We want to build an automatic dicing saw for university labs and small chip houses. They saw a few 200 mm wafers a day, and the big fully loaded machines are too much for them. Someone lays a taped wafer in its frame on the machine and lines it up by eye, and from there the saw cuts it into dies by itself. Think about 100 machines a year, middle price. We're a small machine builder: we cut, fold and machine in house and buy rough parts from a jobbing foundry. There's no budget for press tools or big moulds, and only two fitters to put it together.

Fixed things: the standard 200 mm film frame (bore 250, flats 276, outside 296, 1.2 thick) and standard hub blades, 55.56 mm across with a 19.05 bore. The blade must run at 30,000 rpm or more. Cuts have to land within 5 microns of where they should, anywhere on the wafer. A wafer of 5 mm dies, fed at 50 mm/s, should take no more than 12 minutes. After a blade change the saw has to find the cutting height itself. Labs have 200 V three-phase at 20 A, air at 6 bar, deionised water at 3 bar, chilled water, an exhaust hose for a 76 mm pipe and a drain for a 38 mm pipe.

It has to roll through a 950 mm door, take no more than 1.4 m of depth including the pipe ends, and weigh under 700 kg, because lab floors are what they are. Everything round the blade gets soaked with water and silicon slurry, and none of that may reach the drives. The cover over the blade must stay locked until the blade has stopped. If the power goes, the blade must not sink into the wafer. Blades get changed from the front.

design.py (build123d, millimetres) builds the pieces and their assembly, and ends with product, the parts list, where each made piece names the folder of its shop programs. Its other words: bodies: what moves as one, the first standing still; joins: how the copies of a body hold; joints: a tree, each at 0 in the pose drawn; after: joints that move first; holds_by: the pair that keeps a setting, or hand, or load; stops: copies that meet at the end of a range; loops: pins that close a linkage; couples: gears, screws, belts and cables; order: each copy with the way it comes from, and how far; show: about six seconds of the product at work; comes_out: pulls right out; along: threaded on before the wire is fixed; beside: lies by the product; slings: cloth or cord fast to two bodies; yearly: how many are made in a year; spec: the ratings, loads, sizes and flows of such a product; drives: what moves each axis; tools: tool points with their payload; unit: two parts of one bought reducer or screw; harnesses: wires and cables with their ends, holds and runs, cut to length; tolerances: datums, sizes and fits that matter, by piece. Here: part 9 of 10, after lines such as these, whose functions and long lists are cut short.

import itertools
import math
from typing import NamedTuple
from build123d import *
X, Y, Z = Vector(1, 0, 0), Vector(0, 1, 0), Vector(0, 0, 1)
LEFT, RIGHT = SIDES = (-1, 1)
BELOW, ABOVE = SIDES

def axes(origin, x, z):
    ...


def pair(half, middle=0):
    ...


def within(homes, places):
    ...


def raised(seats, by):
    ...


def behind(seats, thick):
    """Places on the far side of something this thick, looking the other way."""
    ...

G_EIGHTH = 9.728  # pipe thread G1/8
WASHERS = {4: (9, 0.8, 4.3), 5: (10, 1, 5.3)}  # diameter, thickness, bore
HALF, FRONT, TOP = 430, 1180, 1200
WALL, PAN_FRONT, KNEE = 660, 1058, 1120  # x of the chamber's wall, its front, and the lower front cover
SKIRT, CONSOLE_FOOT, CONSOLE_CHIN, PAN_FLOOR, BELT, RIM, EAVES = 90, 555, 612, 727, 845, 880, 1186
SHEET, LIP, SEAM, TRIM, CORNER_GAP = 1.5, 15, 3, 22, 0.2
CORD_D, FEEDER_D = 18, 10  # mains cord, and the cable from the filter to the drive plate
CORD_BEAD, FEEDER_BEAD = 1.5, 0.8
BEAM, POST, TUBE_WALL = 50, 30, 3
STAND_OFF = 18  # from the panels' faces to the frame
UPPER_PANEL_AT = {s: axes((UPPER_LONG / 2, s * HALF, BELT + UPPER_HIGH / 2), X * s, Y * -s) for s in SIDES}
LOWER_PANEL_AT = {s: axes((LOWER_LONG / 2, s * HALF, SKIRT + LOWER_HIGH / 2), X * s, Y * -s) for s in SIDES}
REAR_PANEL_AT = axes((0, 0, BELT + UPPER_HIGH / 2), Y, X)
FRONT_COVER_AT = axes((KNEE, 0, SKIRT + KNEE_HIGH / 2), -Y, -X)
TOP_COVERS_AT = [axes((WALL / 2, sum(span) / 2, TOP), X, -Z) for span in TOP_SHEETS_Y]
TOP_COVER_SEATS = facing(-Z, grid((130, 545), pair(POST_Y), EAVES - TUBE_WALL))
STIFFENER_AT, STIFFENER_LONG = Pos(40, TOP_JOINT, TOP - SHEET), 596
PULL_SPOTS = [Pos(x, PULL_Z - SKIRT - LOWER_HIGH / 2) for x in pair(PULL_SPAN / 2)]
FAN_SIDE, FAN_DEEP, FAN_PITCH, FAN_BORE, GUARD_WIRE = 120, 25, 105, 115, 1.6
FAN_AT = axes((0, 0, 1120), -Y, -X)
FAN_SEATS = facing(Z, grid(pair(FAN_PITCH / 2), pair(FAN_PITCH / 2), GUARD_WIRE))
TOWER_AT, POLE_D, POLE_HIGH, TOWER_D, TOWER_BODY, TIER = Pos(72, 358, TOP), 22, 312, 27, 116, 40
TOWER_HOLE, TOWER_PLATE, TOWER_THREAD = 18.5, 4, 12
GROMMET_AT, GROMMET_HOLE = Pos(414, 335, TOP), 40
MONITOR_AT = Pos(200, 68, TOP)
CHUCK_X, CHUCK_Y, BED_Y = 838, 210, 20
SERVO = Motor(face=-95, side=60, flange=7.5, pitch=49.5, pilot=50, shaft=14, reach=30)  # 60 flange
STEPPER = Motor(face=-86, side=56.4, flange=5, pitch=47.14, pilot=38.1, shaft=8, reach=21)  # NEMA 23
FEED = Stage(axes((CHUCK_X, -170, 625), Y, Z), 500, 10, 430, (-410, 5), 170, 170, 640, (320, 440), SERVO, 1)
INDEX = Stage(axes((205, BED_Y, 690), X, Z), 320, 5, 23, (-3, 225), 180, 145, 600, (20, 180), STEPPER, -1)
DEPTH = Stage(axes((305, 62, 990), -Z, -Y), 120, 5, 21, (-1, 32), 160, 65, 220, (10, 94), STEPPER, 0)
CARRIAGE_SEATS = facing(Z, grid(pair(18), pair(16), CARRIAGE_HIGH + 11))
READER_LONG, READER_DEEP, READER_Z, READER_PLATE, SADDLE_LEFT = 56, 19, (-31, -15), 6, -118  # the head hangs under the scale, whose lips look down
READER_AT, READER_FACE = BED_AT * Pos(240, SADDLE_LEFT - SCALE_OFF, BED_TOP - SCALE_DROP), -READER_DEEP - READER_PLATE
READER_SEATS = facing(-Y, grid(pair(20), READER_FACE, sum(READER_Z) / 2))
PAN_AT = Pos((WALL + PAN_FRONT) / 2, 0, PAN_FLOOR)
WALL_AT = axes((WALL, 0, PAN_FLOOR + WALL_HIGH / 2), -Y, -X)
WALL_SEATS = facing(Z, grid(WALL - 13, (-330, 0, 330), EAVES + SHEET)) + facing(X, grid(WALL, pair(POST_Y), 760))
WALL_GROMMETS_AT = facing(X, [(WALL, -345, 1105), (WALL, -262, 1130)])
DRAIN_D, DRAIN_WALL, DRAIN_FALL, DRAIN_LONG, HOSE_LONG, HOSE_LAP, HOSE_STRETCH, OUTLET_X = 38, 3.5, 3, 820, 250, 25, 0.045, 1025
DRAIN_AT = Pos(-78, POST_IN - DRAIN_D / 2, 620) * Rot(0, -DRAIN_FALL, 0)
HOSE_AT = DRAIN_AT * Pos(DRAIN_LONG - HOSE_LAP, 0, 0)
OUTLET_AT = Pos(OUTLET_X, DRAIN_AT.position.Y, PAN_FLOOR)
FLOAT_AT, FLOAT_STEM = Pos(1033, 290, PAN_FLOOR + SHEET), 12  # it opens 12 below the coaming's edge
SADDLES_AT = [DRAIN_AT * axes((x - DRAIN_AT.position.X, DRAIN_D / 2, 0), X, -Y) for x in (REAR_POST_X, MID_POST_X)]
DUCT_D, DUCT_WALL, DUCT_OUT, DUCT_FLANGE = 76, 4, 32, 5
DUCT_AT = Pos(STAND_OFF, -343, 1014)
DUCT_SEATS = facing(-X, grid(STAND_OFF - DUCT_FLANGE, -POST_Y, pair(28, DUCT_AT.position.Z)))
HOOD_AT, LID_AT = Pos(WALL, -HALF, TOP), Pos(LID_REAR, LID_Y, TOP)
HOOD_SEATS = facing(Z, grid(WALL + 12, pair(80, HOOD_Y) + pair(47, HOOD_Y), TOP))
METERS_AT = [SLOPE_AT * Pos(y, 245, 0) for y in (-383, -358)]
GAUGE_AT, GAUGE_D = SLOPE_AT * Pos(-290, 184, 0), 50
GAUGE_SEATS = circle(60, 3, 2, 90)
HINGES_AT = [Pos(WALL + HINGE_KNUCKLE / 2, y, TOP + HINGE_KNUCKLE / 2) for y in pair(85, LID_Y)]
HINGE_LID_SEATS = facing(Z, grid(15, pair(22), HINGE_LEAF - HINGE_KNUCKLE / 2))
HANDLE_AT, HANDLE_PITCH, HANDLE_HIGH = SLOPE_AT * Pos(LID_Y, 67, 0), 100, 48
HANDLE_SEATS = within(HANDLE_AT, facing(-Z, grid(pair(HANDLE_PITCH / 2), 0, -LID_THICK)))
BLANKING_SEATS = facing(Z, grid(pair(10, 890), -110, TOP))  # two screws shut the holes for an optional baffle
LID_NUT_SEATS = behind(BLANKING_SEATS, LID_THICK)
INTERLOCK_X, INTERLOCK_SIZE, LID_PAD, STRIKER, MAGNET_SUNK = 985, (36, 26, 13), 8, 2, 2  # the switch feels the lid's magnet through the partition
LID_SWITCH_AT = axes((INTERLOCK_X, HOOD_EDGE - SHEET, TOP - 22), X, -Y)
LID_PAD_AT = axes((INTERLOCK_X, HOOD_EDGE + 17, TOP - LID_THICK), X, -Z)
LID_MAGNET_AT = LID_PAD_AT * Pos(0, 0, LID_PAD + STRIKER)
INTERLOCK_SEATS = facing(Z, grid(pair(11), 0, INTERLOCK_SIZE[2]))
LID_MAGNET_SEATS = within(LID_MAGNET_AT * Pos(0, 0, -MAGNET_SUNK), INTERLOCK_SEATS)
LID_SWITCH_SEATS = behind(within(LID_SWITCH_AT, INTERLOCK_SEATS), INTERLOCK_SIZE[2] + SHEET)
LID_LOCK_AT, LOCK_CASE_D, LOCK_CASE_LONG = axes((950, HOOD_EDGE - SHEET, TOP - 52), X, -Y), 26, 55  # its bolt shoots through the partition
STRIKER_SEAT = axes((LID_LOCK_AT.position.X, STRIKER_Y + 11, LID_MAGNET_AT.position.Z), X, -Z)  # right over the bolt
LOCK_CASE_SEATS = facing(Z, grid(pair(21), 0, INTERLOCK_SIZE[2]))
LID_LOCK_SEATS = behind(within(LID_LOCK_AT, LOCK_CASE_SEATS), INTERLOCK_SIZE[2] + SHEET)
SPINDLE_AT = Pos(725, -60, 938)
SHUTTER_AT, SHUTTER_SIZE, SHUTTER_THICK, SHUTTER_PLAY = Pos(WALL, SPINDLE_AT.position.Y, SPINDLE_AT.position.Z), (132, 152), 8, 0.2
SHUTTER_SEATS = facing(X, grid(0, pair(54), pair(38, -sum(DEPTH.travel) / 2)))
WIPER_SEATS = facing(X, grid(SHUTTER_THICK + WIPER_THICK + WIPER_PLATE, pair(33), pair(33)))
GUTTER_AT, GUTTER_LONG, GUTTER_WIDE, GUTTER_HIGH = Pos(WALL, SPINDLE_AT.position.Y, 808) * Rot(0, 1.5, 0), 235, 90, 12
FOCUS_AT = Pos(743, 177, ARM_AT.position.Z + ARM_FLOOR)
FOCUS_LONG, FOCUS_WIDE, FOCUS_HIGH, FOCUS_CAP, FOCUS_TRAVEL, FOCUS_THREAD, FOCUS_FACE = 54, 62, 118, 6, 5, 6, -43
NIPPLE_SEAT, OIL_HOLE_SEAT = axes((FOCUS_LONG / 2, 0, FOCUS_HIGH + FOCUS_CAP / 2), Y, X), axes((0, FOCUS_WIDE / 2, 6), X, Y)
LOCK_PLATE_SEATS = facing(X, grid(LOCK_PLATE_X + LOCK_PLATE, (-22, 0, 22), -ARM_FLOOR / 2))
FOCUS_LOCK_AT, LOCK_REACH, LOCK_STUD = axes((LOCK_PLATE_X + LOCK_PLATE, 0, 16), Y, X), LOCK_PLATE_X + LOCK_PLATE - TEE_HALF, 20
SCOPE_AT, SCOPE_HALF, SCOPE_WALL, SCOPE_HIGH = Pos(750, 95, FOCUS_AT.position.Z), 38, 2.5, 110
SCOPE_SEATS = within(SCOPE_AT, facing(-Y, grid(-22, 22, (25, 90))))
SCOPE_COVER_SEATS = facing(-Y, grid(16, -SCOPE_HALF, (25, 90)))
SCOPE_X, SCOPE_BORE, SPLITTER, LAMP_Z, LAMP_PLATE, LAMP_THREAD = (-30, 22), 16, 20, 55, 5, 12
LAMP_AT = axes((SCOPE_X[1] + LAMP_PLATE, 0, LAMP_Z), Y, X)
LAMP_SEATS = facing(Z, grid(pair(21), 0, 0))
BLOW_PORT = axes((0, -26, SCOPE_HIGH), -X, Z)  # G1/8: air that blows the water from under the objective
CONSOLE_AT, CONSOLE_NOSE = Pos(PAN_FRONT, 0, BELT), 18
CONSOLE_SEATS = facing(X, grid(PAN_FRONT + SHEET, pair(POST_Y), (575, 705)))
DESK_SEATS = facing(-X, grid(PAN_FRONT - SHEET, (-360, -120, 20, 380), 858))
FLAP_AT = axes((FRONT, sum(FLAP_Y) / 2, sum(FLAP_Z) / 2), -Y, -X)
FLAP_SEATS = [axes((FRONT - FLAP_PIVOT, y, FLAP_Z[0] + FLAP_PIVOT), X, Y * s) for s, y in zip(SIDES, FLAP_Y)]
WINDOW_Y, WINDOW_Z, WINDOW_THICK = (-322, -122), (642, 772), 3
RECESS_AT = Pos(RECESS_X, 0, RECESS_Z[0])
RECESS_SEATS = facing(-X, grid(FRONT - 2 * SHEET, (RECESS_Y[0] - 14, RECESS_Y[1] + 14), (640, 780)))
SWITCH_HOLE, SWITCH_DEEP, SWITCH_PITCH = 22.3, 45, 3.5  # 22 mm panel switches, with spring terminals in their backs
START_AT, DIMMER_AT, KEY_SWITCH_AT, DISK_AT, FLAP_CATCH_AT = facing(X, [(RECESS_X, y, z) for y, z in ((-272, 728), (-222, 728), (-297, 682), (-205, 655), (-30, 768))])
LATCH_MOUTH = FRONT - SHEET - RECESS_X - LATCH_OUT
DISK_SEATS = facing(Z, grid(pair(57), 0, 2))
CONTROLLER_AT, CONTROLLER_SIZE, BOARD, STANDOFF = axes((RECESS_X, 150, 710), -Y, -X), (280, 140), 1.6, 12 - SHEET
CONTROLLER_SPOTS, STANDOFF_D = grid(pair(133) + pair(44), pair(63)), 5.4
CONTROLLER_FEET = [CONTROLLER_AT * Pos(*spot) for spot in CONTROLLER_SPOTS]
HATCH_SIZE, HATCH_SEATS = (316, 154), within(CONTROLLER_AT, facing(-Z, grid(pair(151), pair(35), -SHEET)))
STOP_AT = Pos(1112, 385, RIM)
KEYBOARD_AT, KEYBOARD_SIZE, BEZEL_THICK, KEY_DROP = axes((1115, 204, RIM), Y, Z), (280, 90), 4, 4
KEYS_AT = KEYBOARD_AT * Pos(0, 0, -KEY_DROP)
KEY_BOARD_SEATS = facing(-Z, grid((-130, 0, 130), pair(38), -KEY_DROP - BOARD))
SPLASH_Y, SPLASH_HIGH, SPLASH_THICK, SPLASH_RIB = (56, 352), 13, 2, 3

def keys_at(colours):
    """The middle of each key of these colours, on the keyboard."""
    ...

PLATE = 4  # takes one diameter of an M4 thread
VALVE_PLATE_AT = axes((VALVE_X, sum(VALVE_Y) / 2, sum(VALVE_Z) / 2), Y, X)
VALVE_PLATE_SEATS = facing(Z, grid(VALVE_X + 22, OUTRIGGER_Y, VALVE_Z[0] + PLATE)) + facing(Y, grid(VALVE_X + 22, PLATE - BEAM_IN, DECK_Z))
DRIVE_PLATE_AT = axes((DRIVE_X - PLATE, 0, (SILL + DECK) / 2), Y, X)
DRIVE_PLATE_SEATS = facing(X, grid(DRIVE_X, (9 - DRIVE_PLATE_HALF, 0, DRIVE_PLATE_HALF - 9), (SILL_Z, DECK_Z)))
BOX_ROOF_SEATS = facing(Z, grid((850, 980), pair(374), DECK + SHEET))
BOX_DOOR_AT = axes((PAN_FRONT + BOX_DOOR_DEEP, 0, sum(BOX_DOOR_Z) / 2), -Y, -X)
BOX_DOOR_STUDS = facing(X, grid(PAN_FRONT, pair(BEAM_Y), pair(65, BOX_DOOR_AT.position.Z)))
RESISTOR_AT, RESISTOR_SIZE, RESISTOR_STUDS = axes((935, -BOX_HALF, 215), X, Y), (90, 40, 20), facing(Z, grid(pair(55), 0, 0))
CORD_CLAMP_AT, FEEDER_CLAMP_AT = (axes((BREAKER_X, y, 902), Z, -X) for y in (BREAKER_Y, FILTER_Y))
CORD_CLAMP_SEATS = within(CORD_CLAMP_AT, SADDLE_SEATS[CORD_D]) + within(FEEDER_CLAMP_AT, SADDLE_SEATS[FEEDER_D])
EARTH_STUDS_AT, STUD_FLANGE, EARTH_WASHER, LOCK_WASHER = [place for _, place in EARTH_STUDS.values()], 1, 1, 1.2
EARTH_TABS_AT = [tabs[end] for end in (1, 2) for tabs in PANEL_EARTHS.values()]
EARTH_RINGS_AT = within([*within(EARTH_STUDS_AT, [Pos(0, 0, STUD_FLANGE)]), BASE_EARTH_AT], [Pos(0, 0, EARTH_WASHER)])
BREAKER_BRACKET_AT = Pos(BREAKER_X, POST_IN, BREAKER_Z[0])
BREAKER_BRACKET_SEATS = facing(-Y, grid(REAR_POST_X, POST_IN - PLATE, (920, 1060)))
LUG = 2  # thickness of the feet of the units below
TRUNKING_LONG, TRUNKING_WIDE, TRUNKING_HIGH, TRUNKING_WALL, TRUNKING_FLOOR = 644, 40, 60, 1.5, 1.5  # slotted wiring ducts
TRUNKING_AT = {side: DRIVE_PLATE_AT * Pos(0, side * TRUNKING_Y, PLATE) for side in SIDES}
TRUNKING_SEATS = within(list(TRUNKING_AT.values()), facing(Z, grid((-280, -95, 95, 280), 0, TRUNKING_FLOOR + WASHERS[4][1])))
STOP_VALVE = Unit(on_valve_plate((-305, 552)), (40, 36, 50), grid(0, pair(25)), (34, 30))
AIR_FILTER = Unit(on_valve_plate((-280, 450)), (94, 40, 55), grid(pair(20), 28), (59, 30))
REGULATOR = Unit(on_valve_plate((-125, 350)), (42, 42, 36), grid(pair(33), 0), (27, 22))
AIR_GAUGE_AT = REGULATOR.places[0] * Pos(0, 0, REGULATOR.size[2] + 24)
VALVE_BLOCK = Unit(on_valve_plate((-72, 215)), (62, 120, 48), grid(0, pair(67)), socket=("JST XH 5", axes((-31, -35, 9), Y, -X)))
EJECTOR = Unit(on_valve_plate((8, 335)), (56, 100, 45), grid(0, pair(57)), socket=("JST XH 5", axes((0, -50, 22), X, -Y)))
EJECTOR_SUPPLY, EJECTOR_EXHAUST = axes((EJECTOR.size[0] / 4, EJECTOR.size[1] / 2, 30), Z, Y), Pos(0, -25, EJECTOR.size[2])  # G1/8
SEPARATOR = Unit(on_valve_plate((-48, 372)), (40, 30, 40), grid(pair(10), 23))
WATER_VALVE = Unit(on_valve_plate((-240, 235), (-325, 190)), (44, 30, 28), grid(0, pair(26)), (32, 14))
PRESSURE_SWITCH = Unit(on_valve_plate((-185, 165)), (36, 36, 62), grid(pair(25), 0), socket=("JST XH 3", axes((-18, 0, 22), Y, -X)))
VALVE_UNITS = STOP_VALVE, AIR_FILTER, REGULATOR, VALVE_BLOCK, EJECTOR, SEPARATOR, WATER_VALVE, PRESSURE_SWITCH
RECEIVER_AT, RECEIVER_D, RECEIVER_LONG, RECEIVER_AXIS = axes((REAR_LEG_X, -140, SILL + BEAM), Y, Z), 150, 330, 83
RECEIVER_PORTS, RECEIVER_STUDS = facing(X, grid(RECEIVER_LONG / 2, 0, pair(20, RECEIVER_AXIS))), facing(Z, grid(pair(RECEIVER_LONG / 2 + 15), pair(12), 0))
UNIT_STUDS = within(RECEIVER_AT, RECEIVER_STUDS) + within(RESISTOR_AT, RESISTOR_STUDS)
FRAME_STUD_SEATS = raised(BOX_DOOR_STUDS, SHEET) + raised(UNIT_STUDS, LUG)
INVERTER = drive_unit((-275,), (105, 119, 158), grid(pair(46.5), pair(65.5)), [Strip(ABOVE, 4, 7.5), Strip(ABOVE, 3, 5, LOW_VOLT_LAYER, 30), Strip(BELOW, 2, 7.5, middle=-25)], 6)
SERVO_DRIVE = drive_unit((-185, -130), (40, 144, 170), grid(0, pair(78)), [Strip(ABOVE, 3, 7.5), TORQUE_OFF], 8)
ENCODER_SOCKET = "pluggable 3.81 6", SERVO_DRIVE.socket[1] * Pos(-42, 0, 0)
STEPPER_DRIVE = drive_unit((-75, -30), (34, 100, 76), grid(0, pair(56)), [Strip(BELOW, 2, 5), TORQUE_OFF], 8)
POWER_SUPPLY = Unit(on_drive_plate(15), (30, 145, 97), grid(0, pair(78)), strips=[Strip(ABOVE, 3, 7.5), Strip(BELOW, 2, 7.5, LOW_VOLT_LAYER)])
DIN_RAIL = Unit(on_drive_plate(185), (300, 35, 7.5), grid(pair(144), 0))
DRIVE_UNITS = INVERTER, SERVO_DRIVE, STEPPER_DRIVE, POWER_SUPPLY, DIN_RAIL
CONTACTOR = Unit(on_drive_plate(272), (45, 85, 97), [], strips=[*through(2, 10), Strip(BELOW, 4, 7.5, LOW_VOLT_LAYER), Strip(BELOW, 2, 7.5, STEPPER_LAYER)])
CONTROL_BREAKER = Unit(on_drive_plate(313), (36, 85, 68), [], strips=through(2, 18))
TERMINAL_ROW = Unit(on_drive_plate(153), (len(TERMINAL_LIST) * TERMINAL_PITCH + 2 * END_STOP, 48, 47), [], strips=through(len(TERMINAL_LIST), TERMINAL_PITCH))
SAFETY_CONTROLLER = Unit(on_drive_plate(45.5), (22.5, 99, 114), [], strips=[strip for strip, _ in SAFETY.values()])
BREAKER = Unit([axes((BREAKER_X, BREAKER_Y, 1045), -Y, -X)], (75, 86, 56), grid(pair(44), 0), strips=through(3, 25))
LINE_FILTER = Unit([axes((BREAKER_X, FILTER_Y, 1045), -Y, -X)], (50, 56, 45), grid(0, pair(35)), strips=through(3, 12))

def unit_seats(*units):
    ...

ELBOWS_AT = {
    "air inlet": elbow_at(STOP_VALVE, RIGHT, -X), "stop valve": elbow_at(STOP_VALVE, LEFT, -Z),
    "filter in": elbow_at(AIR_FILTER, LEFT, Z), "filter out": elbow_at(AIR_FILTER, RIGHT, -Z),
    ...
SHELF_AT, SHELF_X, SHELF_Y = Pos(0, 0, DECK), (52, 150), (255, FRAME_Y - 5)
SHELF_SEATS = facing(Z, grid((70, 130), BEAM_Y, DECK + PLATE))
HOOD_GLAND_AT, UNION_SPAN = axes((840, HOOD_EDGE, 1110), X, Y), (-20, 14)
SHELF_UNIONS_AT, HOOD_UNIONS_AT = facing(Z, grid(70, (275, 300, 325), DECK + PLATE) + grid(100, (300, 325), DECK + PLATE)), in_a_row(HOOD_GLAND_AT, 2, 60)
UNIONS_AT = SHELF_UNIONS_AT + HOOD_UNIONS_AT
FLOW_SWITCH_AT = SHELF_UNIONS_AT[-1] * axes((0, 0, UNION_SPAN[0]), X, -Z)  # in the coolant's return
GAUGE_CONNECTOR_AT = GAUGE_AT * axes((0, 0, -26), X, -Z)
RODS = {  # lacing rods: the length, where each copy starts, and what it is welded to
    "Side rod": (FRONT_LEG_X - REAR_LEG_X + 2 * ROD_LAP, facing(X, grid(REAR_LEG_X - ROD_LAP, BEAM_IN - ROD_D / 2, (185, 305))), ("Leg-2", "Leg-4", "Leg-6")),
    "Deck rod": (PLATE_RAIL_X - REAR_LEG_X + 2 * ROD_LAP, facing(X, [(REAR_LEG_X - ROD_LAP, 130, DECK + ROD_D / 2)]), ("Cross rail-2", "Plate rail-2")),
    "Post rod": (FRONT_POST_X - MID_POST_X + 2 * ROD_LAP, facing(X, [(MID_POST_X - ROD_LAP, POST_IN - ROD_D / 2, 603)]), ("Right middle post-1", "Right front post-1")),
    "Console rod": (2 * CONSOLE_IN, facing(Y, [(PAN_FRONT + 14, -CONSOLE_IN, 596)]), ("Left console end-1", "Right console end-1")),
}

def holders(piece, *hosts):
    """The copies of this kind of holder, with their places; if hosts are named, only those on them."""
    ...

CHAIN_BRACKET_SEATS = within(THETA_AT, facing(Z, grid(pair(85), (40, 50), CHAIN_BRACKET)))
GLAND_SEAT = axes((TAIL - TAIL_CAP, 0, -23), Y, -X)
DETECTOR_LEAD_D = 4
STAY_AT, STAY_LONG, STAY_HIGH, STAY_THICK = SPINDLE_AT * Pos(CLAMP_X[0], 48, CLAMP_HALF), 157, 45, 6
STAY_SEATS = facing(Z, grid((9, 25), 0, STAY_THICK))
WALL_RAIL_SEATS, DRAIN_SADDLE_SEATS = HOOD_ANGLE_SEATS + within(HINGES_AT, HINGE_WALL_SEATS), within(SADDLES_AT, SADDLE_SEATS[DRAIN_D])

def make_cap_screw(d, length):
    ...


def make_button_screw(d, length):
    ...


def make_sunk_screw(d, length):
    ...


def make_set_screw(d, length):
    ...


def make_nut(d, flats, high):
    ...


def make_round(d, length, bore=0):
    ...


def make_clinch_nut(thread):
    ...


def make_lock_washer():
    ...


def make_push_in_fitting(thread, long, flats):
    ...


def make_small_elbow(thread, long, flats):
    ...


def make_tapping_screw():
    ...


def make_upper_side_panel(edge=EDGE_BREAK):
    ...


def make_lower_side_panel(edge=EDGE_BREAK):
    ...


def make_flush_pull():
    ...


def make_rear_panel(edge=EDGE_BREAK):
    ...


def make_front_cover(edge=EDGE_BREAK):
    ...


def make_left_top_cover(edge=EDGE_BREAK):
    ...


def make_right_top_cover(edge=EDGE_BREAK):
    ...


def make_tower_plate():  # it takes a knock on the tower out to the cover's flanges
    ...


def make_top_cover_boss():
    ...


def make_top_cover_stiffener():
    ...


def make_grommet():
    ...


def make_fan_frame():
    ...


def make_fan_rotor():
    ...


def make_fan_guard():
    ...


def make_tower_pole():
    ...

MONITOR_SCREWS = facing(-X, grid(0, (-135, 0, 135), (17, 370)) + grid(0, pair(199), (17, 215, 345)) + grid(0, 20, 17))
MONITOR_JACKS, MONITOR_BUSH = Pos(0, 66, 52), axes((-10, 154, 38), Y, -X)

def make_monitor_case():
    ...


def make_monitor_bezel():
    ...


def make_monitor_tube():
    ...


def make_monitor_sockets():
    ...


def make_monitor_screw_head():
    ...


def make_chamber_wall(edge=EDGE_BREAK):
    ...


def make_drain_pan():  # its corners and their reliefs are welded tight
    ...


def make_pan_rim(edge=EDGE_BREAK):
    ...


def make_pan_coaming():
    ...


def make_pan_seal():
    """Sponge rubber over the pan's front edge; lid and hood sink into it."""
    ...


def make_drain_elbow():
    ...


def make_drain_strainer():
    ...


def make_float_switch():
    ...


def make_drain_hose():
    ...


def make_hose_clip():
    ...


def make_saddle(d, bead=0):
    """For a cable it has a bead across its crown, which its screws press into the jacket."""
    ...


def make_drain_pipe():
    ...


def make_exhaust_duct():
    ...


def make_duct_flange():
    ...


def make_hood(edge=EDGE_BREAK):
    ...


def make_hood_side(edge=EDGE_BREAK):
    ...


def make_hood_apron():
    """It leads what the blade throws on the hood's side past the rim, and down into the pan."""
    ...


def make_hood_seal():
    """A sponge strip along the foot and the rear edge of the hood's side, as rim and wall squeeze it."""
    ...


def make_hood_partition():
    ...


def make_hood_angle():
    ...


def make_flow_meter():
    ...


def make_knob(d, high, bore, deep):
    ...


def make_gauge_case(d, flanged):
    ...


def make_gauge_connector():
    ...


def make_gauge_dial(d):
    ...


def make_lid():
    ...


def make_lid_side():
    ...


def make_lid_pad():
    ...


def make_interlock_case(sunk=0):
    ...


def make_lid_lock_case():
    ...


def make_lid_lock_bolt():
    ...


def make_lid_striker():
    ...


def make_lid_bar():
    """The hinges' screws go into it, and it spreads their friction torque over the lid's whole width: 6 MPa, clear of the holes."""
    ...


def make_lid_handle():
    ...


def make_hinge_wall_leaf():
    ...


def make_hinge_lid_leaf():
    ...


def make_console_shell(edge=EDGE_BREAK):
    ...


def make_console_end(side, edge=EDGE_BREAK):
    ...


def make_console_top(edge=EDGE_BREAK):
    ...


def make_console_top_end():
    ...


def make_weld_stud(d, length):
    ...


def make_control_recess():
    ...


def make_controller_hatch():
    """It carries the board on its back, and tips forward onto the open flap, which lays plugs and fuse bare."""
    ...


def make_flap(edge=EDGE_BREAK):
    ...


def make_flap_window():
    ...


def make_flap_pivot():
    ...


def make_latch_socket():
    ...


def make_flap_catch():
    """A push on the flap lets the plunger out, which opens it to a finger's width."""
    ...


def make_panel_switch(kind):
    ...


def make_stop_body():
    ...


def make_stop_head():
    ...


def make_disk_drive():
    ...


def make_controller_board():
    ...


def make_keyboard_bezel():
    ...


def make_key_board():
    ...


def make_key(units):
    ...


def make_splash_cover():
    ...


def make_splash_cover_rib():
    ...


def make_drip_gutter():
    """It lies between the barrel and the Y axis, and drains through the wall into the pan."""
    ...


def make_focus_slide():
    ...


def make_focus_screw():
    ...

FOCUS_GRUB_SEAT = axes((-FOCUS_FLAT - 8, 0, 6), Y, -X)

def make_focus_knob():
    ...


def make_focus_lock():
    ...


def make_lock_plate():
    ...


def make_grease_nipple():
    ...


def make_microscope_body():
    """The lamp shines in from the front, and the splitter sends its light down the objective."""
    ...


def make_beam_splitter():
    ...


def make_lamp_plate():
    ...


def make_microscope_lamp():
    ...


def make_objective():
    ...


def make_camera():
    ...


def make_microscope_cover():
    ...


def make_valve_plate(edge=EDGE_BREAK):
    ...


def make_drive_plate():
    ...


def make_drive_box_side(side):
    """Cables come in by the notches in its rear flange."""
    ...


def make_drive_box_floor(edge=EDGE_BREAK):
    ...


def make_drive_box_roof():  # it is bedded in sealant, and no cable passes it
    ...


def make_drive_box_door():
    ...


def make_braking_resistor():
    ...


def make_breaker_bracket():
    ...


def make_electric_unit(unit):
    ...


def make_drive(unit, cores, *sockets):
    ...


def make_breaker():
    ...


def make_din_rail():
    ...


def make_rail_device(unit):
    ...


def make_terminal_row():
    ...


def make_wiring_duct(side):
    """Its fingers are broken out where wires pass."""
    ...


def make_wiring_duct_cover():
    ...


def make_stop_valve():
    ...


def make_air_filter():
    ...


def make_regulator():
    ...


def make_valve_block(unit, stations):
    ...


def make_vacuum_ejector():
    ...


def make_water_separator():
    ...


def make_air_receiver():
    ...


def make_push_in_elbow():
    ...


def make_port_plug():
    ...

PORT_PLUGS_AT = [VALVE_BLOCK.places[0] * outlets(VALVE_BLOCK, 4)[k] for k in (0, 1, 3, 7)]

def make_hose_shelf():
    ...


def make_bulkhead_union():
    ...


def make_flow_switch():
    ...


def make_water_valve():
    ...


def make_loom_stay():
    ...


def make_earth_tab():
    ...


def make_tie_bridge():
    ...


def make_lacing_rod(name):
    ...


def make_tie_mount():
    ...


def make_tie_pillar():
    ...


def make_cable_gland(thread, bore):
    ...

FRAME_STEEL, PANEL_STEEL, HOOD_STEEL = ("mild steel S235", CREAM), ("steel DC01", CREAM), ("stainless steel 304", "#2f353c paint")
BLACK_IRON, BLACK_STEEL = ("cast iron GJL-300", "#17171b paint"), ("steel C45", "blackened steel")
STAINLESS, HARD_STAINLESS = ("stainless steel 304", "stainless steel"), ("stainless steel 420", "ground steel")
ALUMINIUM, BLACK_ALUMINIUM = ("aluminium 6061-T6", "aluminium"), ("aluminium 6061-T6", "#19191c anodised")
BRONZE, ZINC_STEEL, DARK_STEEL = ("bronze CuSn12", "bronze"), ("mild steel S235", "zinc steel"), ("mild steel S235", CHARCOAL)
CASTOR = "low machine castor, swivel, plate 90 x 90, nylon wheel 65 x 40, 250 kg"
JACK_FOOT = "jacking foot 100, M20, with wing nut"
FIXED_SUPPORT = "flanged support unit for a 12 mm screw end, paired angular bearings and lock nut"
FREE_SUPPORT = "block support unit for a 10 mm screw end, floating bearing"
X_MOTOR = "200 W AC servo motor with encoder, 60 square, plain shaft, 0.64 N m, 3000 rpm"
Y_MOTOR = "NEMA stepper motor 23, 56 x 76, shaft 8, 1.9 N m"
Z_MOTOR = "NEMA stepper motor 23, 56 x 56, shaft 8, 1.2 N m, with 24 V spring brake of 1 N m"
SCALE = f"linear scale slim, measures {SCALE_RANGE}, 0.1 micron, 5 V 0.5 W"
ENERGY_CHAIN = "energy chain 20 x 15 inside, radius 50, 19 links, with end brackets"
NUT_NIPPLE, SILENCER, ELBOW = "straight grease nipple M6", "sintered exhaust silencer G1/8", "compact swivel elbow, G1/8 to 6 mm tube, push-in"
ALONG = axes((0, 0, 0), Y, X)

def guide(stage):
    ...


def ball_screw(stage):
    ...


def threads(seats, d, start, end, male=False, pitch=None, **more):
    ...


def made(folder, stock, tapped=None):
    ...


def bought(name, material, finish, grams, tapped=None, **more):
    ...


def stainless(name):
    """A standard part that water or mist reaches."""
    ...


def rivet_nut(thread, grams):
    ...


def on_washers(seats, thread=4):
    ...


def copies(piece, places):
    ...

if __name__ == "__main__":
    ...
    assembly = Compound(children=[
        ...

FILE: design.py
        FOCUS_AT * NIPPLE_SEAT * make_grease_nipple(),  # Grease nipple-1
        FOCUS_AT * OIL_HOLE_SEAT * make_button_screw(3, 5),  # Oil hole screw-1
        FOCUS_AT * make_lock_plate(),  # Lock plate-1
        *copies(make_sunk_screw(3, 12), within(FOCUS_AT, LOCK_PLATE_SEATS)),  # Lock plate screw
        FOCUS_AT * FOCUS_LOCK_AT * make_focus_lock(),  # Focus lock-1
        FOCUS_AT * Pos(0, 0, FOCUS_HIGH) * make_focus_screw(),  # Focus screw-1
        FOCUS_AT * Pos(0, 0, FOCUS_HIGH + FOCUS_CAP + 0.05) * make_focus_knob(),  # Focus knob-1
        FOCUS_AT * Pos(0, 0, FOCUS_HIGH + FOCUS_CAP + 0.05) * FOCUS_GRUB_SEAT * make_set_screw(4, 8),  # Focus set screw-1
        FOCUS_AT * make_focus_slide(),  # Focus slide-1
        SCOPE_AT * make_microscope_body(),  # Microscope body-1
        *copies(make_cap_screw(4, 25), SCOPE_SEATS),  # Microscope screw
        SCOPE_AT * make_objective(),  # Objective-1
        SCOPE_AT * Pos(0, 0, LAMP_Z) * make_beam_splitter(),  # Beam splitter-1
        SCOPE_AT * LAMP_AT * make_lamp_plate(),  # Lamp plate-1
        *copies(make_cap_screw(3, 12), within(SCOPE_AT * LAMP_AT, LAMP_SEATS)),  # Lamp plate screw
        SCOPE_AT * LAMP_AT * make_microscope_lamp(),  # Microscope lamp-1
        *copies(make_small_elbow(G_EIGHTH, 6, 13), [SCOPE_AT * BLOW_PORT, EJECTOR.places[0] * EJECTOR_SUPPLY]),  # Air elbow
        SCOPE_AT * Pos(0, 0, SCOPE_HIGH) * make_camera(),  # Camera-1
        SCOPE_AT * make_microscope_cover(),  # Microscope cover-1
        *copies(make_sunk_screw(3, 8), within(SCOPE_AT, SCOPE_COVER_SEATS)),  # Microscope cover screw

        WALL_AT * make_chamber_wall(),  # Chamber wall-1
        GUTTER_AT * make_drip_gutter(),  # Drip gutter-1
        PAN_AT * make_drain_pan(),  # Drain pan-1
        *copies(make_pan_rim(), [axes((PAN_AT.position.X, s * HALF, RIM), X * s, Z) for s in SIDES]),  # Pan rim
        *copies(make_pan_coaming(), [axes((CHUCK_X, 0, PAN_FLOOR + SHEET), X * s, Z) for s in SIDES]),  # Pan coaming
        Pos(PAN_FRONT - SHEET, 0, RIM) * make_pan_seal(),  # Pan seal-1
        *copies(make_button_screw(4, 12), WALL_SEATS + BOX_ROOF_SEATS),  # Wall screw
        OUTLET_AT * make_drain_elbow(),  # Drain elbow-1
        OUTLET_AT * Pos(0, 0, SHEET) * make_drain_strainer(),  # Drain strainer-1
        FLOAT_AT * make_float_switch(),  # Float switch-1
        FLOAT_AT * Pos(0, 0, -SHEET - 5) * make_nut(8, 13, 5),  # Float switch nut-1
        HOSE_AT * make_drain_hose(),  # Drain hose-1
        *copies(make_hose_clip(), [HOSE_AT * Pos(x, 0, 0) * Rot(-25, 0, 0) for x in (HOSE_LAP / 2, HOSE_LONG - HOSE_LAP / 2)]),  # Hose clip
        DRAIN_AT * axes((0, 0, 0), Y, X) * make_drain_pipe(),  # Drain pipe-1
        *copies(make_saddle(DRAIN_D), SADDLES_AT),  # Pipe saddle
        *copies(make_button_screw(4, 12), DRAIN_SADDLE_SEATS),  # Saddle screw
        DUCT_AT * axes((-DUCT_OUT - STAND_OFF, 0, 0), Y, X) * make_exhaust_duct(),  # Exhaust duct-1
        DUCT_AT * make_duct_flange(),  # Duct flange-1
        *copies(make_button_screw(4, 16), DUCT_SEATS),  # Duct screw
        HOOD_AT * make_hood(),  # Hood-1
        HOOD_AT * make_hood_side(),  # Hood side-1
        HOOD_AT * make_hood_apron(),  # Hood apron-1
        HOOD_AT * make_hood_seal(),  # Hood seal-1
        HOOD_AT * make_hood_partition(),  # Hood partition-1
        HOOD_AT * make_hood_angle(),  # Hood angle-1
        *copies(make_button_screw(4, 16), WALL_RAIL_SEATS),  # Wall rail screw
        *copies(make_button_screw(3, 10), HOOD_SEATS + within(GAUGE_AT, GAUGE_SEATS) + within(SHUTTER_AT, WIPER_SEATS)),  # Hood screw
        *copies(make_flow_meter(), METERS_AT),  # Flow meter
        *copies(make_knob(14, 18, 4, 10), within(METERS_AT, [Pos(0, 0, 18)])),  # Flow meter knob
        GAUGE_AT * make_gauge_case(GAUGE_D, flanged=True),  # Vacuum gauge case-1
        GAUGE_AT * make_gauge_dial(GAUGE_D),  # Vacuum gauge dial-1
        GAUGE_AT * Pos(0, 0, 6) * make_round(GAUGE_D - 6, 1.5),  # Vacuum gauge glass-1
        *copies(make_clinch_nut(3), behind(within(GAUGE_AT, GAUGE_SEATS) + within(DISK_AT, DISK_SEATS), LUG + SHEET) + behind(HATCH_SEATS, 2 * SHEET)),  # Small clinch nut
        GAUGE_CONNECTOR_AT * make_gauge_connector(),  # Gauge connector-1
        HOOD_GLAND_AT * make_cable_gland(12, DETECTOR_LEAD_D),  # Hood gland-1
        HOOD_GLAND_AT * Pos(0, 0, -SHEET - 4) * make_nut(12, 15, 4),  # Hood gland nut-1
        LID_SWITCH_AT * make_interlock_case(),  # Lid switch-1
        LID_LOCK_AT * make_lid_lock_case(),  # Lid lock case-1
        LID_LOCK_AT * make_lid_lock_bolt(),  # Lid lock bolt-1
        LID_AT * make_lid_striker(),  # Lid striker-1
        LID_PAD_AT * make_lid_pad(),  # Lid pad-1
        LID_MAGNET_AT * make_interlock_case(MAGNET_SUNK),  # Lid magnet-1
        *copies(make_button_screw(4, 20), LID_SWITCH_SEATS + LID_MAGNET_SEATS + LID_LOCK_SEATS),  # Interlock screw
        *copies(make_nut(4, 7, 3.2), on_washers(LID_NUT_SEATS) + within(LID_SWITCH_AT, INTERLOCK_SEATS) + within(LID_LOCK_AT, LOCK_CASE_SEATS)),  # Lid nut
        LID_AT * make_lid(),  # Lid-1
        LID_AT * make_lid_side(),  # Lid side-1
        LID_AT * make_lid_bar(),  # Lid bar-1
        *copies(make_button_screw(4, 10), BLANKING_SEATS + on_washers([STRIKER_SEAT])),  # Blanking screw
        HANDLE_AT * make_lid_handle(),  # Lid handle-1

        *copies(make_button_screw(4, 16), on_washers(HANDLE_SEATS)),  # Handle screw
        *copies(make_hinge_wall_leaf(), HINGES_AT),  # Hinge wall leaf
        *copies(make_hinge_lid_leaf(), HINGES_AT),  # Hinge lid leaf
        *copies(make_button_screw(4, 12), within(HINGES_AT, HINGE_LID_SEATS)),  # Hinge lid screw

        CONSOLE_AT * make_console_shell(),  # Console shell-1
        CONSOLE_AT * make_console_end(LEFT),  # Left console end-1
        CONSOLE_AT * make_console_end(RIGHT),  # Right console end-1
        *copies(make_cap_screw(5, 16), CONSOLE_SEATS),  # Console screw
        *copies(make_weld_stud(4, 8), within(RECESS_SEATS, [Pos(0, 0, -SHEET)]) + BOX_DOOR_STUDS + UNIT_STUDS),  # Weld stud
        RECESS_AT * make_control_recess(),  # Control recess-1
        *copies(make_round(*WASHERS[4]), RECESS_SEATS + raised(TRUNKING_SEATS, -WASHERS[4][1]) + FRAME_STUD_SEATS),  # Plain washer
        *copies(make_nut(4, 7, 3.2), on_washers(RECESS_SEATS) + behind(within(FAN_AT, FAN_SEATS), GUARD_WIRE + SHEET + FAN_DEEP) + on_washers(FRAME_STUD_SEATS)),  # Plain nut
        FLAP_AT * make_flap(),  # Flap-1
        Pos(FRONT - SHEET, sum(WINDOW_Y) / 2, sum(WINDOW_Z) / 2) * make_flap_window(),  # Flap window-1
        *copies(make_flap_pivot(), FLAP_SEATS),  # Flap pivot
        FLAP_CATCH_AT * Pos(0, 0, -SHEET) * make_latch_socket(),  # Latch socket-1
        FLAP_CATCH_AT * Pos(0, 0, LATCH_MOUTH) * make_flap_catch(),  # Flap catch-1
        START_AT * make_panel_switch("button"),  # Start button-1
        DIMMER_AT * make_panel_switch("knob"),  # Lamp knob-1
        KEY_SWITCH_AT * make_panel_switch("key"),  # Key switch-1
        STOP_AT * Pos(0, 0, 1) * make_stop_body(),  # Stop button body-1
        STOP_AT * Pos(0, 0, 1) * make_stop_head(),  # Stop button head-1
        STOP_AT * make_round(58, 1, SWITCH_HOLE),  # Stop legend ring-1
        *copies(make_round(29, 6, 22), within([START_AT, DIMMER_AT, KEY_SWITCH_AT, STOP_AT], [Pos(0, 0, -SHEET - 6)])),  # Switch ring nut
        DISK_AT * make_disk_drive(),  # Disk drive-1
        CONTROLLER_AT * make_controller_hatch(),  # Controller hatch-1
        *copies(make_round(STANDOFF_D, SHEET + STANDOFF, 3), raised(CONTROLLER_FEET, -SHEET)),  # Standoff
        CONTROLLER_AT * Pos(0, 0, STANDOFF) * make_controller_board(),  # Controller board-1
        *copies(make_button_screw(3, 6), within(DISK_AT, DISK_SEATS) + raised(CONTROLLER_FEET, STANDOFF + BOARD) + HATCH_SEATS),  # Recess screw
        CONSOLE_AT * make_console_top(),  # Console top-1
        *copies(make_console_top_end(), [CONSOLE_AT * Pos(0, y, 0) for y in pair(HALF - SHEET / 2)]),  # Console top end
        *copies(make_clinch_nut(4), behind(DESK_SEATS, 2 * SHEET) + behind(within(SHUTTER_AT, SHUTTER_SEATS) + FLAP_SEATS, SHEET)),  # Clinch nut
        *copies(make_button_screw(4, 6), on_washers(DESK_SEATS)),  # Console top screw
        KEYBOARD_AT * make_keyboard_bezel(),  # Keyboard bezel-1
        KEYBOARD_AT * Pos(0, 0, -KEY_DROP - BOARD) * make_key_board(),  # Key board-1
        *copies(make_tapping_screw(), within(KEYBOARD_AT, KEY_BOARD_SEATS)),  # Key board screw
        *copies(make_key(1), within(KEYS_AT, keys_at("g"))),  # Grey key
        *copies(make_key(1), within(KEYS_AT, keys_at("b"))),  # Blue key
        *copies(make_key(1), within(KEYS_AT, keys_at("y"))),  # Yellow key
        within(KEYS_AT, keys_at("r"))[0] * make_key(1),  # Red key-1
        within(KEYS_AT, keys_at("E"))[0] * make_key(2),  # Enter key-1
        CONSOLE_AT * make_splash_cover(),  # Splash cover-1
        *copies(make_splash_cover_rib(), [Pos(PAN_FRONT, y - s * 1.5, RIM) for s, y in zip(SIDES, SPLASH_Y)]),  # Splash cover rib

        VALVE_PLATE_AT * make_valve_plate(),  # Valve plate-1
        *copies(make_cap_screw(5, 16), VALVE_PLATE_SEATS),  # Valve plate screw
        STOP_VALVE.places[0] * make_stop_valve(),  # Air stop valve-1
        AIR_FILTER.places[0] * make_air_filter(),  # Air filter-1
        REGULATOR.places[0] * make_regulator(),  # Air regulator-1
        AIR_GAUGE_AT * make_gauge_case(GAUGE_D, flanged=False),  # Air gauge case-1
        AIR_GAUGE_AT * make_gauge_dial(GAUGE_D),  # Air gauge dial-1
        AIR_GAUGE_AT * Pos(0, 0, 6) * make_round(GAUGE_D - 6, 1.5),  # Air gauge glass-1
        VALVE_BLOCK.places[0] * make_valve_block(VALVE_BLOCK, 4),  # Valve block-1
        EJECTOR.places[0] * make_vacuum_ejector(),  # Vacuum ejector-1
        SEPARATOR.places[0] * make_water_separator(),  # Water separator-1
        RECEIVER_AT * make_air_receiver(),  # Air receiver-1
        RECEIVER_AT * RECEIVER_PORTS[0] * make_push_in_fitting(G_EIGHTH, 6, 13),  # Check valve-1
        *copies(make_water_valve(), WATER_VALVE.places),  # Water valve
        PRESSURE_SWITCH.places[0] * make_electric_unit(PRESSURE_SWITCH),  # Pressure switch-1
        *copies(make_button_screw(4, 6), unit_seats(*VALVE_UNITS, *DRIVE_UNITS, BREAKER, LINE_FILTER) + CORD_CLAMP_SEATS + TRUNKING_SEATS),  # Unit screw
        *copies(make_push_in_elbow(), list(ELBOWS_AT.values())),  # Push-in elbow
        *copies(make_port_plug(), PORT_PLUGS_AT),  # Port plug
        SHELF_AT * make_hose_shelf(),  # Hose shelf-1
        *copies(make_cap_screw(5, 16), SHELF_SEATS),  # Hose shelf screw
        *copies(make_bulkhead_union(), UNIONS_AT),  # Bulkhead union
        *copies(make_nut(12, 16, 8), raised(SHELF_UNIONS_AT, -PLATE - 8) + raised(HOOD_UNIONS_AT, -SHEET - 8) + METERS_AT),  # Bulkhead nut
        FLOW_SWITCH_AT * make_flow_switch(),  # Flow switch-1

        DRIVE_PLATE_AT * make_drive_plate(),  # Drive plate-1
        *copies(make_cap_screw(5, 16), DRIVE_PLATE_SEATS),  # Drive plate screw
        Pos() * make_drive_box_side(LEFT),  # Left drive box side-1
        Pos() * make_drive_box_side(RIGHT),  # Right drive box side-1
        Pos() * make_drive_box_floor(),  # Drive box floor-1
        Pos() * make_drive_box_roof(),  # Drive box roof-1
        BOX_DOOR_AT * make_drive_box_door(),  # Drive box door-1
        RESISTOR_AT * make_braking_resistor(),  # Braking resistor-1
        INVERTER.places[0] * make_drive(INVERTER, 4),  # Spindle inverter-1
        *copies(make_drive(SERVO_DRIVE, 4, ENCODER_SOCKET), SERVO_DRIVE.places),  # Servo drive
        *copies(make_drive(STEPPER_DRIVE, 4), STEPPER_DRIVE.places),  # Stepper driver
        POWER_SUPPLY.places[0] * make_electric_unit(POWER_SUPPLY),  # Power supply-1
        DIN_RAIL.places[0] * make_din_rail(),  # DIN rail-1
        CONTACTOR.places[0] * make_rail_device(CONTACTOR),  # Contactor-1
        SAFETY_CONTROLLER.places[0] * make_rail_device(SAFETY_CONTROLLER),  # Safety controller-1
        CONTROL_BREAKER.places[0] * make_rail_device(CONTROL_BREAKER),  # Control breaker-1
        TERMINAL_ROW.places[0] * make_terminal_row(),  # Terminal row-1
        TRUNKING_AT[BELOW] * make_wiring_duct(BELOW),  # Lower wiring duct-1
        TRUNKING_AT[ABOVE] * make_wiring_duct(ABOVE),  # Upper wiring duct-1
        *copies(make_wiring_duct_cover(), within(list(TRUNKING_AT.values()), [Pos(0, 0, TRUNKING_HIGH)])),  # Wiring duct cover
        BREAKER_BRACKET_AT * make_breaker_bracket(),  # Breaker bracket-1
        *copies(make_cap_screw(5, 16), BREAKER_BRACKET_SEATS),  # Breaker bracket screw
        BREAKER.places[0] * make_breaker(),  # Main breaker-1
        LINE_FILTER.places[0] * make_electric_unit(LINE_FILTER),  # Line filter-1
        CORD_CLAMP_AT * make_saddle(CORD_D, CORD_BEAD),  # Cord clamp-1
        FEEDER_CLAMP_AT * make_saddle(FEEDER_D, FEEDER_BEAD),  # Feeder clamp-1
        *copies(make_weld_stud(5, 16), EARTH_STUDS_AT),  # Earth stud
        *copies(make_round(10, EARTH_WASHER, 5.3), within(EARTH_RINGS_AT, [Pos(0, 0, -EARTH_WASHER)])),  # Earth washer
        *copies(make_lock_washer(), EARTH_RINGS_AT),  # Earth lock washer
        *copies(make_nut(5, 8, 4.7), within(EARTH_RINGS_AT[:-1], [Pos(0, 0, LOCK_WASHER)])),  # Earth nut
        EARTH_RINGS_AT[-1] * Pos(0, 0, LOCK_WASHER) * make_button_screw(5, 10),  # Earth screw-1
        *copies(make_earth_tab(), EARTH_TABS_AT),  # Earth tab
        *copies(make_lacing_rod("Side rod"), RODS["Side rod"][1]),  # Side rod
        *copies(make_lacing_rod("Deck rod"), RODS["Deck rod"][1]),  # Deck rod
        *copies(make_lacing_rod("Post rod"), RODS["Post rod"][1]),  # Post rod
        *copies(make_lacing_rod("Console rod"), RODS["Console rod"][1]),  # Console rod
        *copies(make_tie_bridge(), holders("Tie bridge").values()),  # Tie bridge
        *copies(make_tie_mount(), holders("Tie mount").values()),  # Tie mount
        *copies(make_tie_pillar(), [place * Rot(0, 0, 90) for place in holders("Tie pillar").values()]),  # Tie pillar
        STAY_AT * make_loom_stay(),  # Loom stay-1
        *copies(make_cap_screw(4, 12), within(STAY_AT, STAY_SEATS) + CHAIN_BRACKET_SEATS),  # Stay screw
        SPINDLE_AT * GLAND_SEAT * make_cable_gland(16, 8),  # Spindle gland-1

        TOP_COVERS_AT[0] * make_left_top_cover(),  # Left top cover-1
        TOP_COVERS_AT[1] * make_right_top_cover(),  # Right top cover-1
        STIFFENER_AT * make_top_cover_stiffener(),  # Top cover stiffener-1
        TOWER_AT * make_tower_plate(),  # Tower plate-1
        *copies(make_top_cover_boss(), [Pos(0, 0, TUBE_WALL) * Pos(seat.position) for seat in TOP_COVER_SEATS]),  # Top cover boss
        *copies(make_cap_screw(5, 10), TOP_COVER_SEATS),  # Top cover screw
        *copies(make_grommet(), [GROMMET_AT, *WALL_GROMMETS_AT]),  # Grommet
        *copies(make_upper_side_panel(), list(UPPER_PANEL_AT.values())),  # Upper side panel
        *copies(make_lower_side_panel(), list(LOWER_PANEL_AT.values())),  # Lower side panel
        *copies(make_flush_pull(), within(list(LOWER_PANEL_AT.values()), PULL_SPOTS)),  # Flush pull
        REAR_PANEL_AT * make_rear_panel(),  # Rear panel-1
        FRONT_COVER_AT * make_front_cover(),  # Front cover-1
        FAN_AT * Pos(0, 0, -SHEET) * make_fan_frame(),  # Fan frame-1
        FAN_AT * Pos(0, 0, -SHEET) * make_fan_rotor(),  # Fan rotor-1
        FAN_AT * make_fan_guard(),  # Fan guard-1
        *copies(make_button_screw(4, 35), within(FAN_AT, FAN_SEATS)),  # Fan screw

        TOWER_AT * make_tower_pole(),  # Tower pole-1
        TOWER_AT * Pos(0, 0, POLE_HIGH + TOWER_BODY) * make_round(TOWER_D, TIER),  # Tower green tier-1
        TOWER_AT * Pos(0, 0, POLE_HIGH + TOWER_BODY + TIER) * make_round(TOWER_D, TIER),  # Tower amber tier-1
        TOWER_AT * Pos(0, 0, POLE_HIGH + TOWER_BODY + 2 * TIER) * make_round(TOWER_D, TIER),  # Tower red tier-1
        TOWER_AT * Pos(0, 0, -SHEET - TOWER_PLATE - 5) * make_nut(18, 24, 5),  # Tower nut-1
        MONITOR_AT * make_monitor_case(),  # Monitor case-1
        MONITOR_AT * make_monitor_bezel(),  # Monitor bezel-1
        MONITOR_AT * make_monitor_tube(),  # Monitor tube-1
        MONITOR_AT * MONITOR_JACKS * make_monitor_sockets(),  # Monitor sockets-1
        *copies(make_monitor_screw_head(), within(MONITOR_AT, MONITOR_SCREWS)),  # Monitor screw head
    ])

product = {
    "name": "Automatic wafer dicing saw",
    "yearly": 100,
    "pieces": {
        # Frame
        "Sill rail": made("sill_rail", FRAME_STEEL),
        "Cross rail": made("cross_rail", FRAME_STEEL),
        "Plate rail": made("plate_rail", FRAME_STEEL),
        "Leg": made("leg", FRAME_STEEL),
        "Left deck rail": made("left_deck_rail", FRAME_STEEL),
        "Right deck rail": made("right_deck_rail", FRAME_STEEL),
        "Left rear post": made("left_rear_post", FRAME_STEEL),
        "Right rear post": made("right_rear_post", FRAME_STEEL),
        "Left middle post": made("left_middle_post", FRAME_STEEL),
        "Right middle post": made("right_middle_post", FRAME_STEEL),
        "Left front post": made("left_front_post", FRAME_STEEL),
        "Right front post": made("right_front_post", FRAME_STEEL),
        "Belt rail": made("belt_rail", FRAME_STEEL),
        "Eaves rail": made("eaves_rail", FRAME_STEEL),
        "Wall rail": made("wall_rail", FRAME_STEEL),
        "Roof rail": made("roof_rail", FRAME_STEEL),
        "Outrigger": made("outrigger", FRAME_STEEL),
        "Castor plate": made("castor_plate", FRAME_STEEL),
        "Jack boss": made("jack_boss", FRAME_STEEL),
        "Base pad": made("base_pad", FRAME_STEEL),
        "Panel hook": made("panel_hook", PANEL_STEEL),
        "Small rivet nut": rivet_nut(4, 1.1),
        "Rivet nut": rivet_nut(5, 1.6),
        "Castor fork": bought(CASTOR, "steel", "zinc steel", 650),
        "Castor wheel": bought(CASTOR, "PA6", "black plastic", 150),
        "Castor screw": {"bought": "ISO4762 M8x12"},
        "Foot pad": bought(JACK_FOOT, "cast iron", "black paint", 1500),
        "Foot nut": bought(JACK_FOOT, "steel", "zinc steel", 300),
        "Panel catch": bought("magnet catch for panels, 72 x 35, steel case, 60 N", "steel", "brass", 60),
        "Catch screw": {"bought": "ISO7380 M3x6"},
        # Base
        "Isolator": made("isolator", ("rubber NBR", "black rubber")),
        "Base": made("base", ("cast iron GJL-300", "#4c4e50 paint")),
        "Isolator bush": bought("flanged rubber bush, bore 16, 21 x 25, flange 28 x 5, 70 Shore A", "rubber NBR", "black rubber", 7),
        "Base bolt": bought("shoulder screw 16 x 40, M12, ISO 7379, 12.9", "alloy steel 12.9", "blackened steel", 108, threads([Pos()], 12, -4, -18, male=True)),
        "Y bed": made("y_bed", BLACK_IRON),
        "Bed dowel": {"bought": "ISO2338 8x45"},
        "Y bed bolt": {"bought": "ISO4762 M10x45"},
        # X axis
        "X rail": bought(guide(FEED), "bearing steel", "ground steel", round(2.21 * FEED.rail_long)),
        "X carriage": bought(guide(FEED), "bearing steel", "ground steel", 300, threads(CARRIAGE_SEATS, 5, -11, -17)),
        "X ball screw": bought(ball_screw(FEED), "bearing steel", "bright steel", round(1.45 * FEED.thread + 45), threads([ALONG], 12, -36, -22, male=True, pitch=1)),
        "X ball nut": bought(ball_screw(FEED), "bearing steel", "grey steel", 220),
        "X motor bracket": made("servo_bracket", BLACK_ALUMINIUM),
        "X coupling": bought(f"bellows coupling 4.5 N m with clamp hubs, 32 x 40, bores 10 and {SERVO.shaft}", "stainless steel", "aluminium", 58),
        "X motor case": bought(X_MOTOR, "steel", "black paint", 828),
        "X motor shaft": bought(X_MOTOR, "steel", "bright steel", 72),
        "X motor screw": {"bought": "ISO4762 M5x16"},
        "X table": made("x_table", BLACK_STEEL),
        "Chain trough": made("chain_trough", STAINLESS),
        "Chain bracket": made("chain_bracket", ZINC_STEEL),
        "Energy chain run": bought(ENERGY_CHAIN, "PA6", "black plastic", 75),
        "Energy chain loop": bought(ENERGY_CHAIN, "PA6", "black plastic", 45),
        "Chain screw": stainless("ISO10642 M3x10 A2"),
        # Y axis
        "Y rail": bought(guide(INDEX), "bearing steel", "ground steel", round(2.21 * INDEX.rail_long)),
        "Y carriage": bought(guide(INDEX), "bearing steel", "ground steel", 300, threads(CARRIAGE_SEATS, 5, -11, -17)),
        "Y ball screw": bought(ball_screw(INDEX), "bearing steel", "bright steel", round(1.45 * INDEX.thread + 45), threads([ALONG], 12, -36, -22, male=True, pitch=1)),
        "Y ball nut": bought(ball_screw(INDEX), "bearing steel", "grey steel", 220),
        "Y motor bracket": made("stepper_bracket", BLACK_ALUMINIUM),
        "Y coupling": bought(f"bellows coupling 4.5 N m with clamp hubs, 32 x 40, bores 10 and {STEPPER.shaft}", "stainless steel", "aluminium", 58),
        "Y motor case": bought(Y_MOTOR, "steel", "black paint", 1000),
        "Y motor shaft": bought(Y_MOTOR, "steel", "bright steel", 20),
        "Y motor screw": {"bought": "ISO4762 M5x12"},
        "Y saddle": made("y_saddle", BLACK_STEEL),
        "Scale bracket": made("scale_bracket", BLACK_ALUMINIUM),
        "Scale bracket screw": {"bought": "ISO4762 M4x40"},
        "Scale housing": bought(SCALE, "aluminium", "aluminium", 150),
        "Scale head": bought(SCALE, "zinc", "dark grey paint", 81, threads(READER_SEATS, 4, -READER_PLATE, READER_FACE)),
        "Scale screw": {"bought": "ISO4762 M4x25"},
        "Column": made("column", BLACK_IRON),
        "Column dowel": {"bought": "ISO2338 8x35"},
        "Column screw": {"bought": "ISO4762 M8x35"},
        # Z axis
        "Z rail": bought(guide(DEPTH), "bearing steel", "ground steel", round(2.21 * DEPTH.rail_long)),
        "Z carriage": bought(guide(DEPTH), "bearing steel", "ground steel", 300, threads(CARRIAGE_SEATS, 5, -11, -17)),
        "Z ball screw": bought(ball_screw(DEPTH), "bearing steel", "bright steel", round(1.45 * DEPTH.thread + 45), threads([ALONG], 12, -36, -22, male=True, pitch=1)),
        "Z ball nut": bought(ball_screw(DEPTH), "bearing steel", "grey steel", 220),
        "Z motor bracket": made("stepper_bracket", BLACK_ALUMINIUM),
        "Z coupling": bought(f"bellows coupling 4.5 N m with clamp hubs, 32 x 40, bores 10 and {STEPPER.shaft}", "stainless steel", "aluminium", 58),
        "Z motor case": bought(Z_MOTOR, "steel", "black paint", 1050),
        "Z motor shaft": bought(Z_MOTOR, "steel", "bright steel", 20),
        "Z motor screw": {"bought": "ISO4762 M5x12"},
        "Z slide": made("z_slide", BLACK_STEEL),
        "Rail screw": {"bought": "ISO4762 M5x20"},
        "Carriage screw": {"bought": "ISO4762 M5x16"},
        "Nut screw": {"bought": "ISO4762 M5x20"},
        "Nut block": made("nut_block", BLACK_STEEL),
        "Nut block screw": {"bought": "ISO4762 M5x20"},
        "Nut nipple": bought(NUT_NIPPLE, "steel", "zinc steel", 2.5, threads([Pos()], 6, 0, -5, male=True)),
        "Bracket screw": {"bought": "ISO4762 M6x25"},
        "Fixed support": bought(FIXED_SUPPORT, "steel", "blackened steel", 130),
        "Fixed support rings": bought(FIXED_SUPPORT, "bearing steel", "bright steel", 25, threads([ALONG], 12, -31, -23, pitch=1)),
        "Fixed support screw": {"bought": "ISO4762 M4x20"},
        "Free support": bought(FREE_SUPPORT, "steel", "blackened steel", 258),
        "Free support bearing": bought(FREE_SUPPORT, "bearing steel", "bright steel", 20),
        "Circlip": bought("shaft circlip DIN 471 10 x 1, groove 9.6 x 1.1", "spring steel", "blackened spring steel", 0.427, flexible=True),
        "Free support screw": {"bought": "ISO4762 M6x45"},
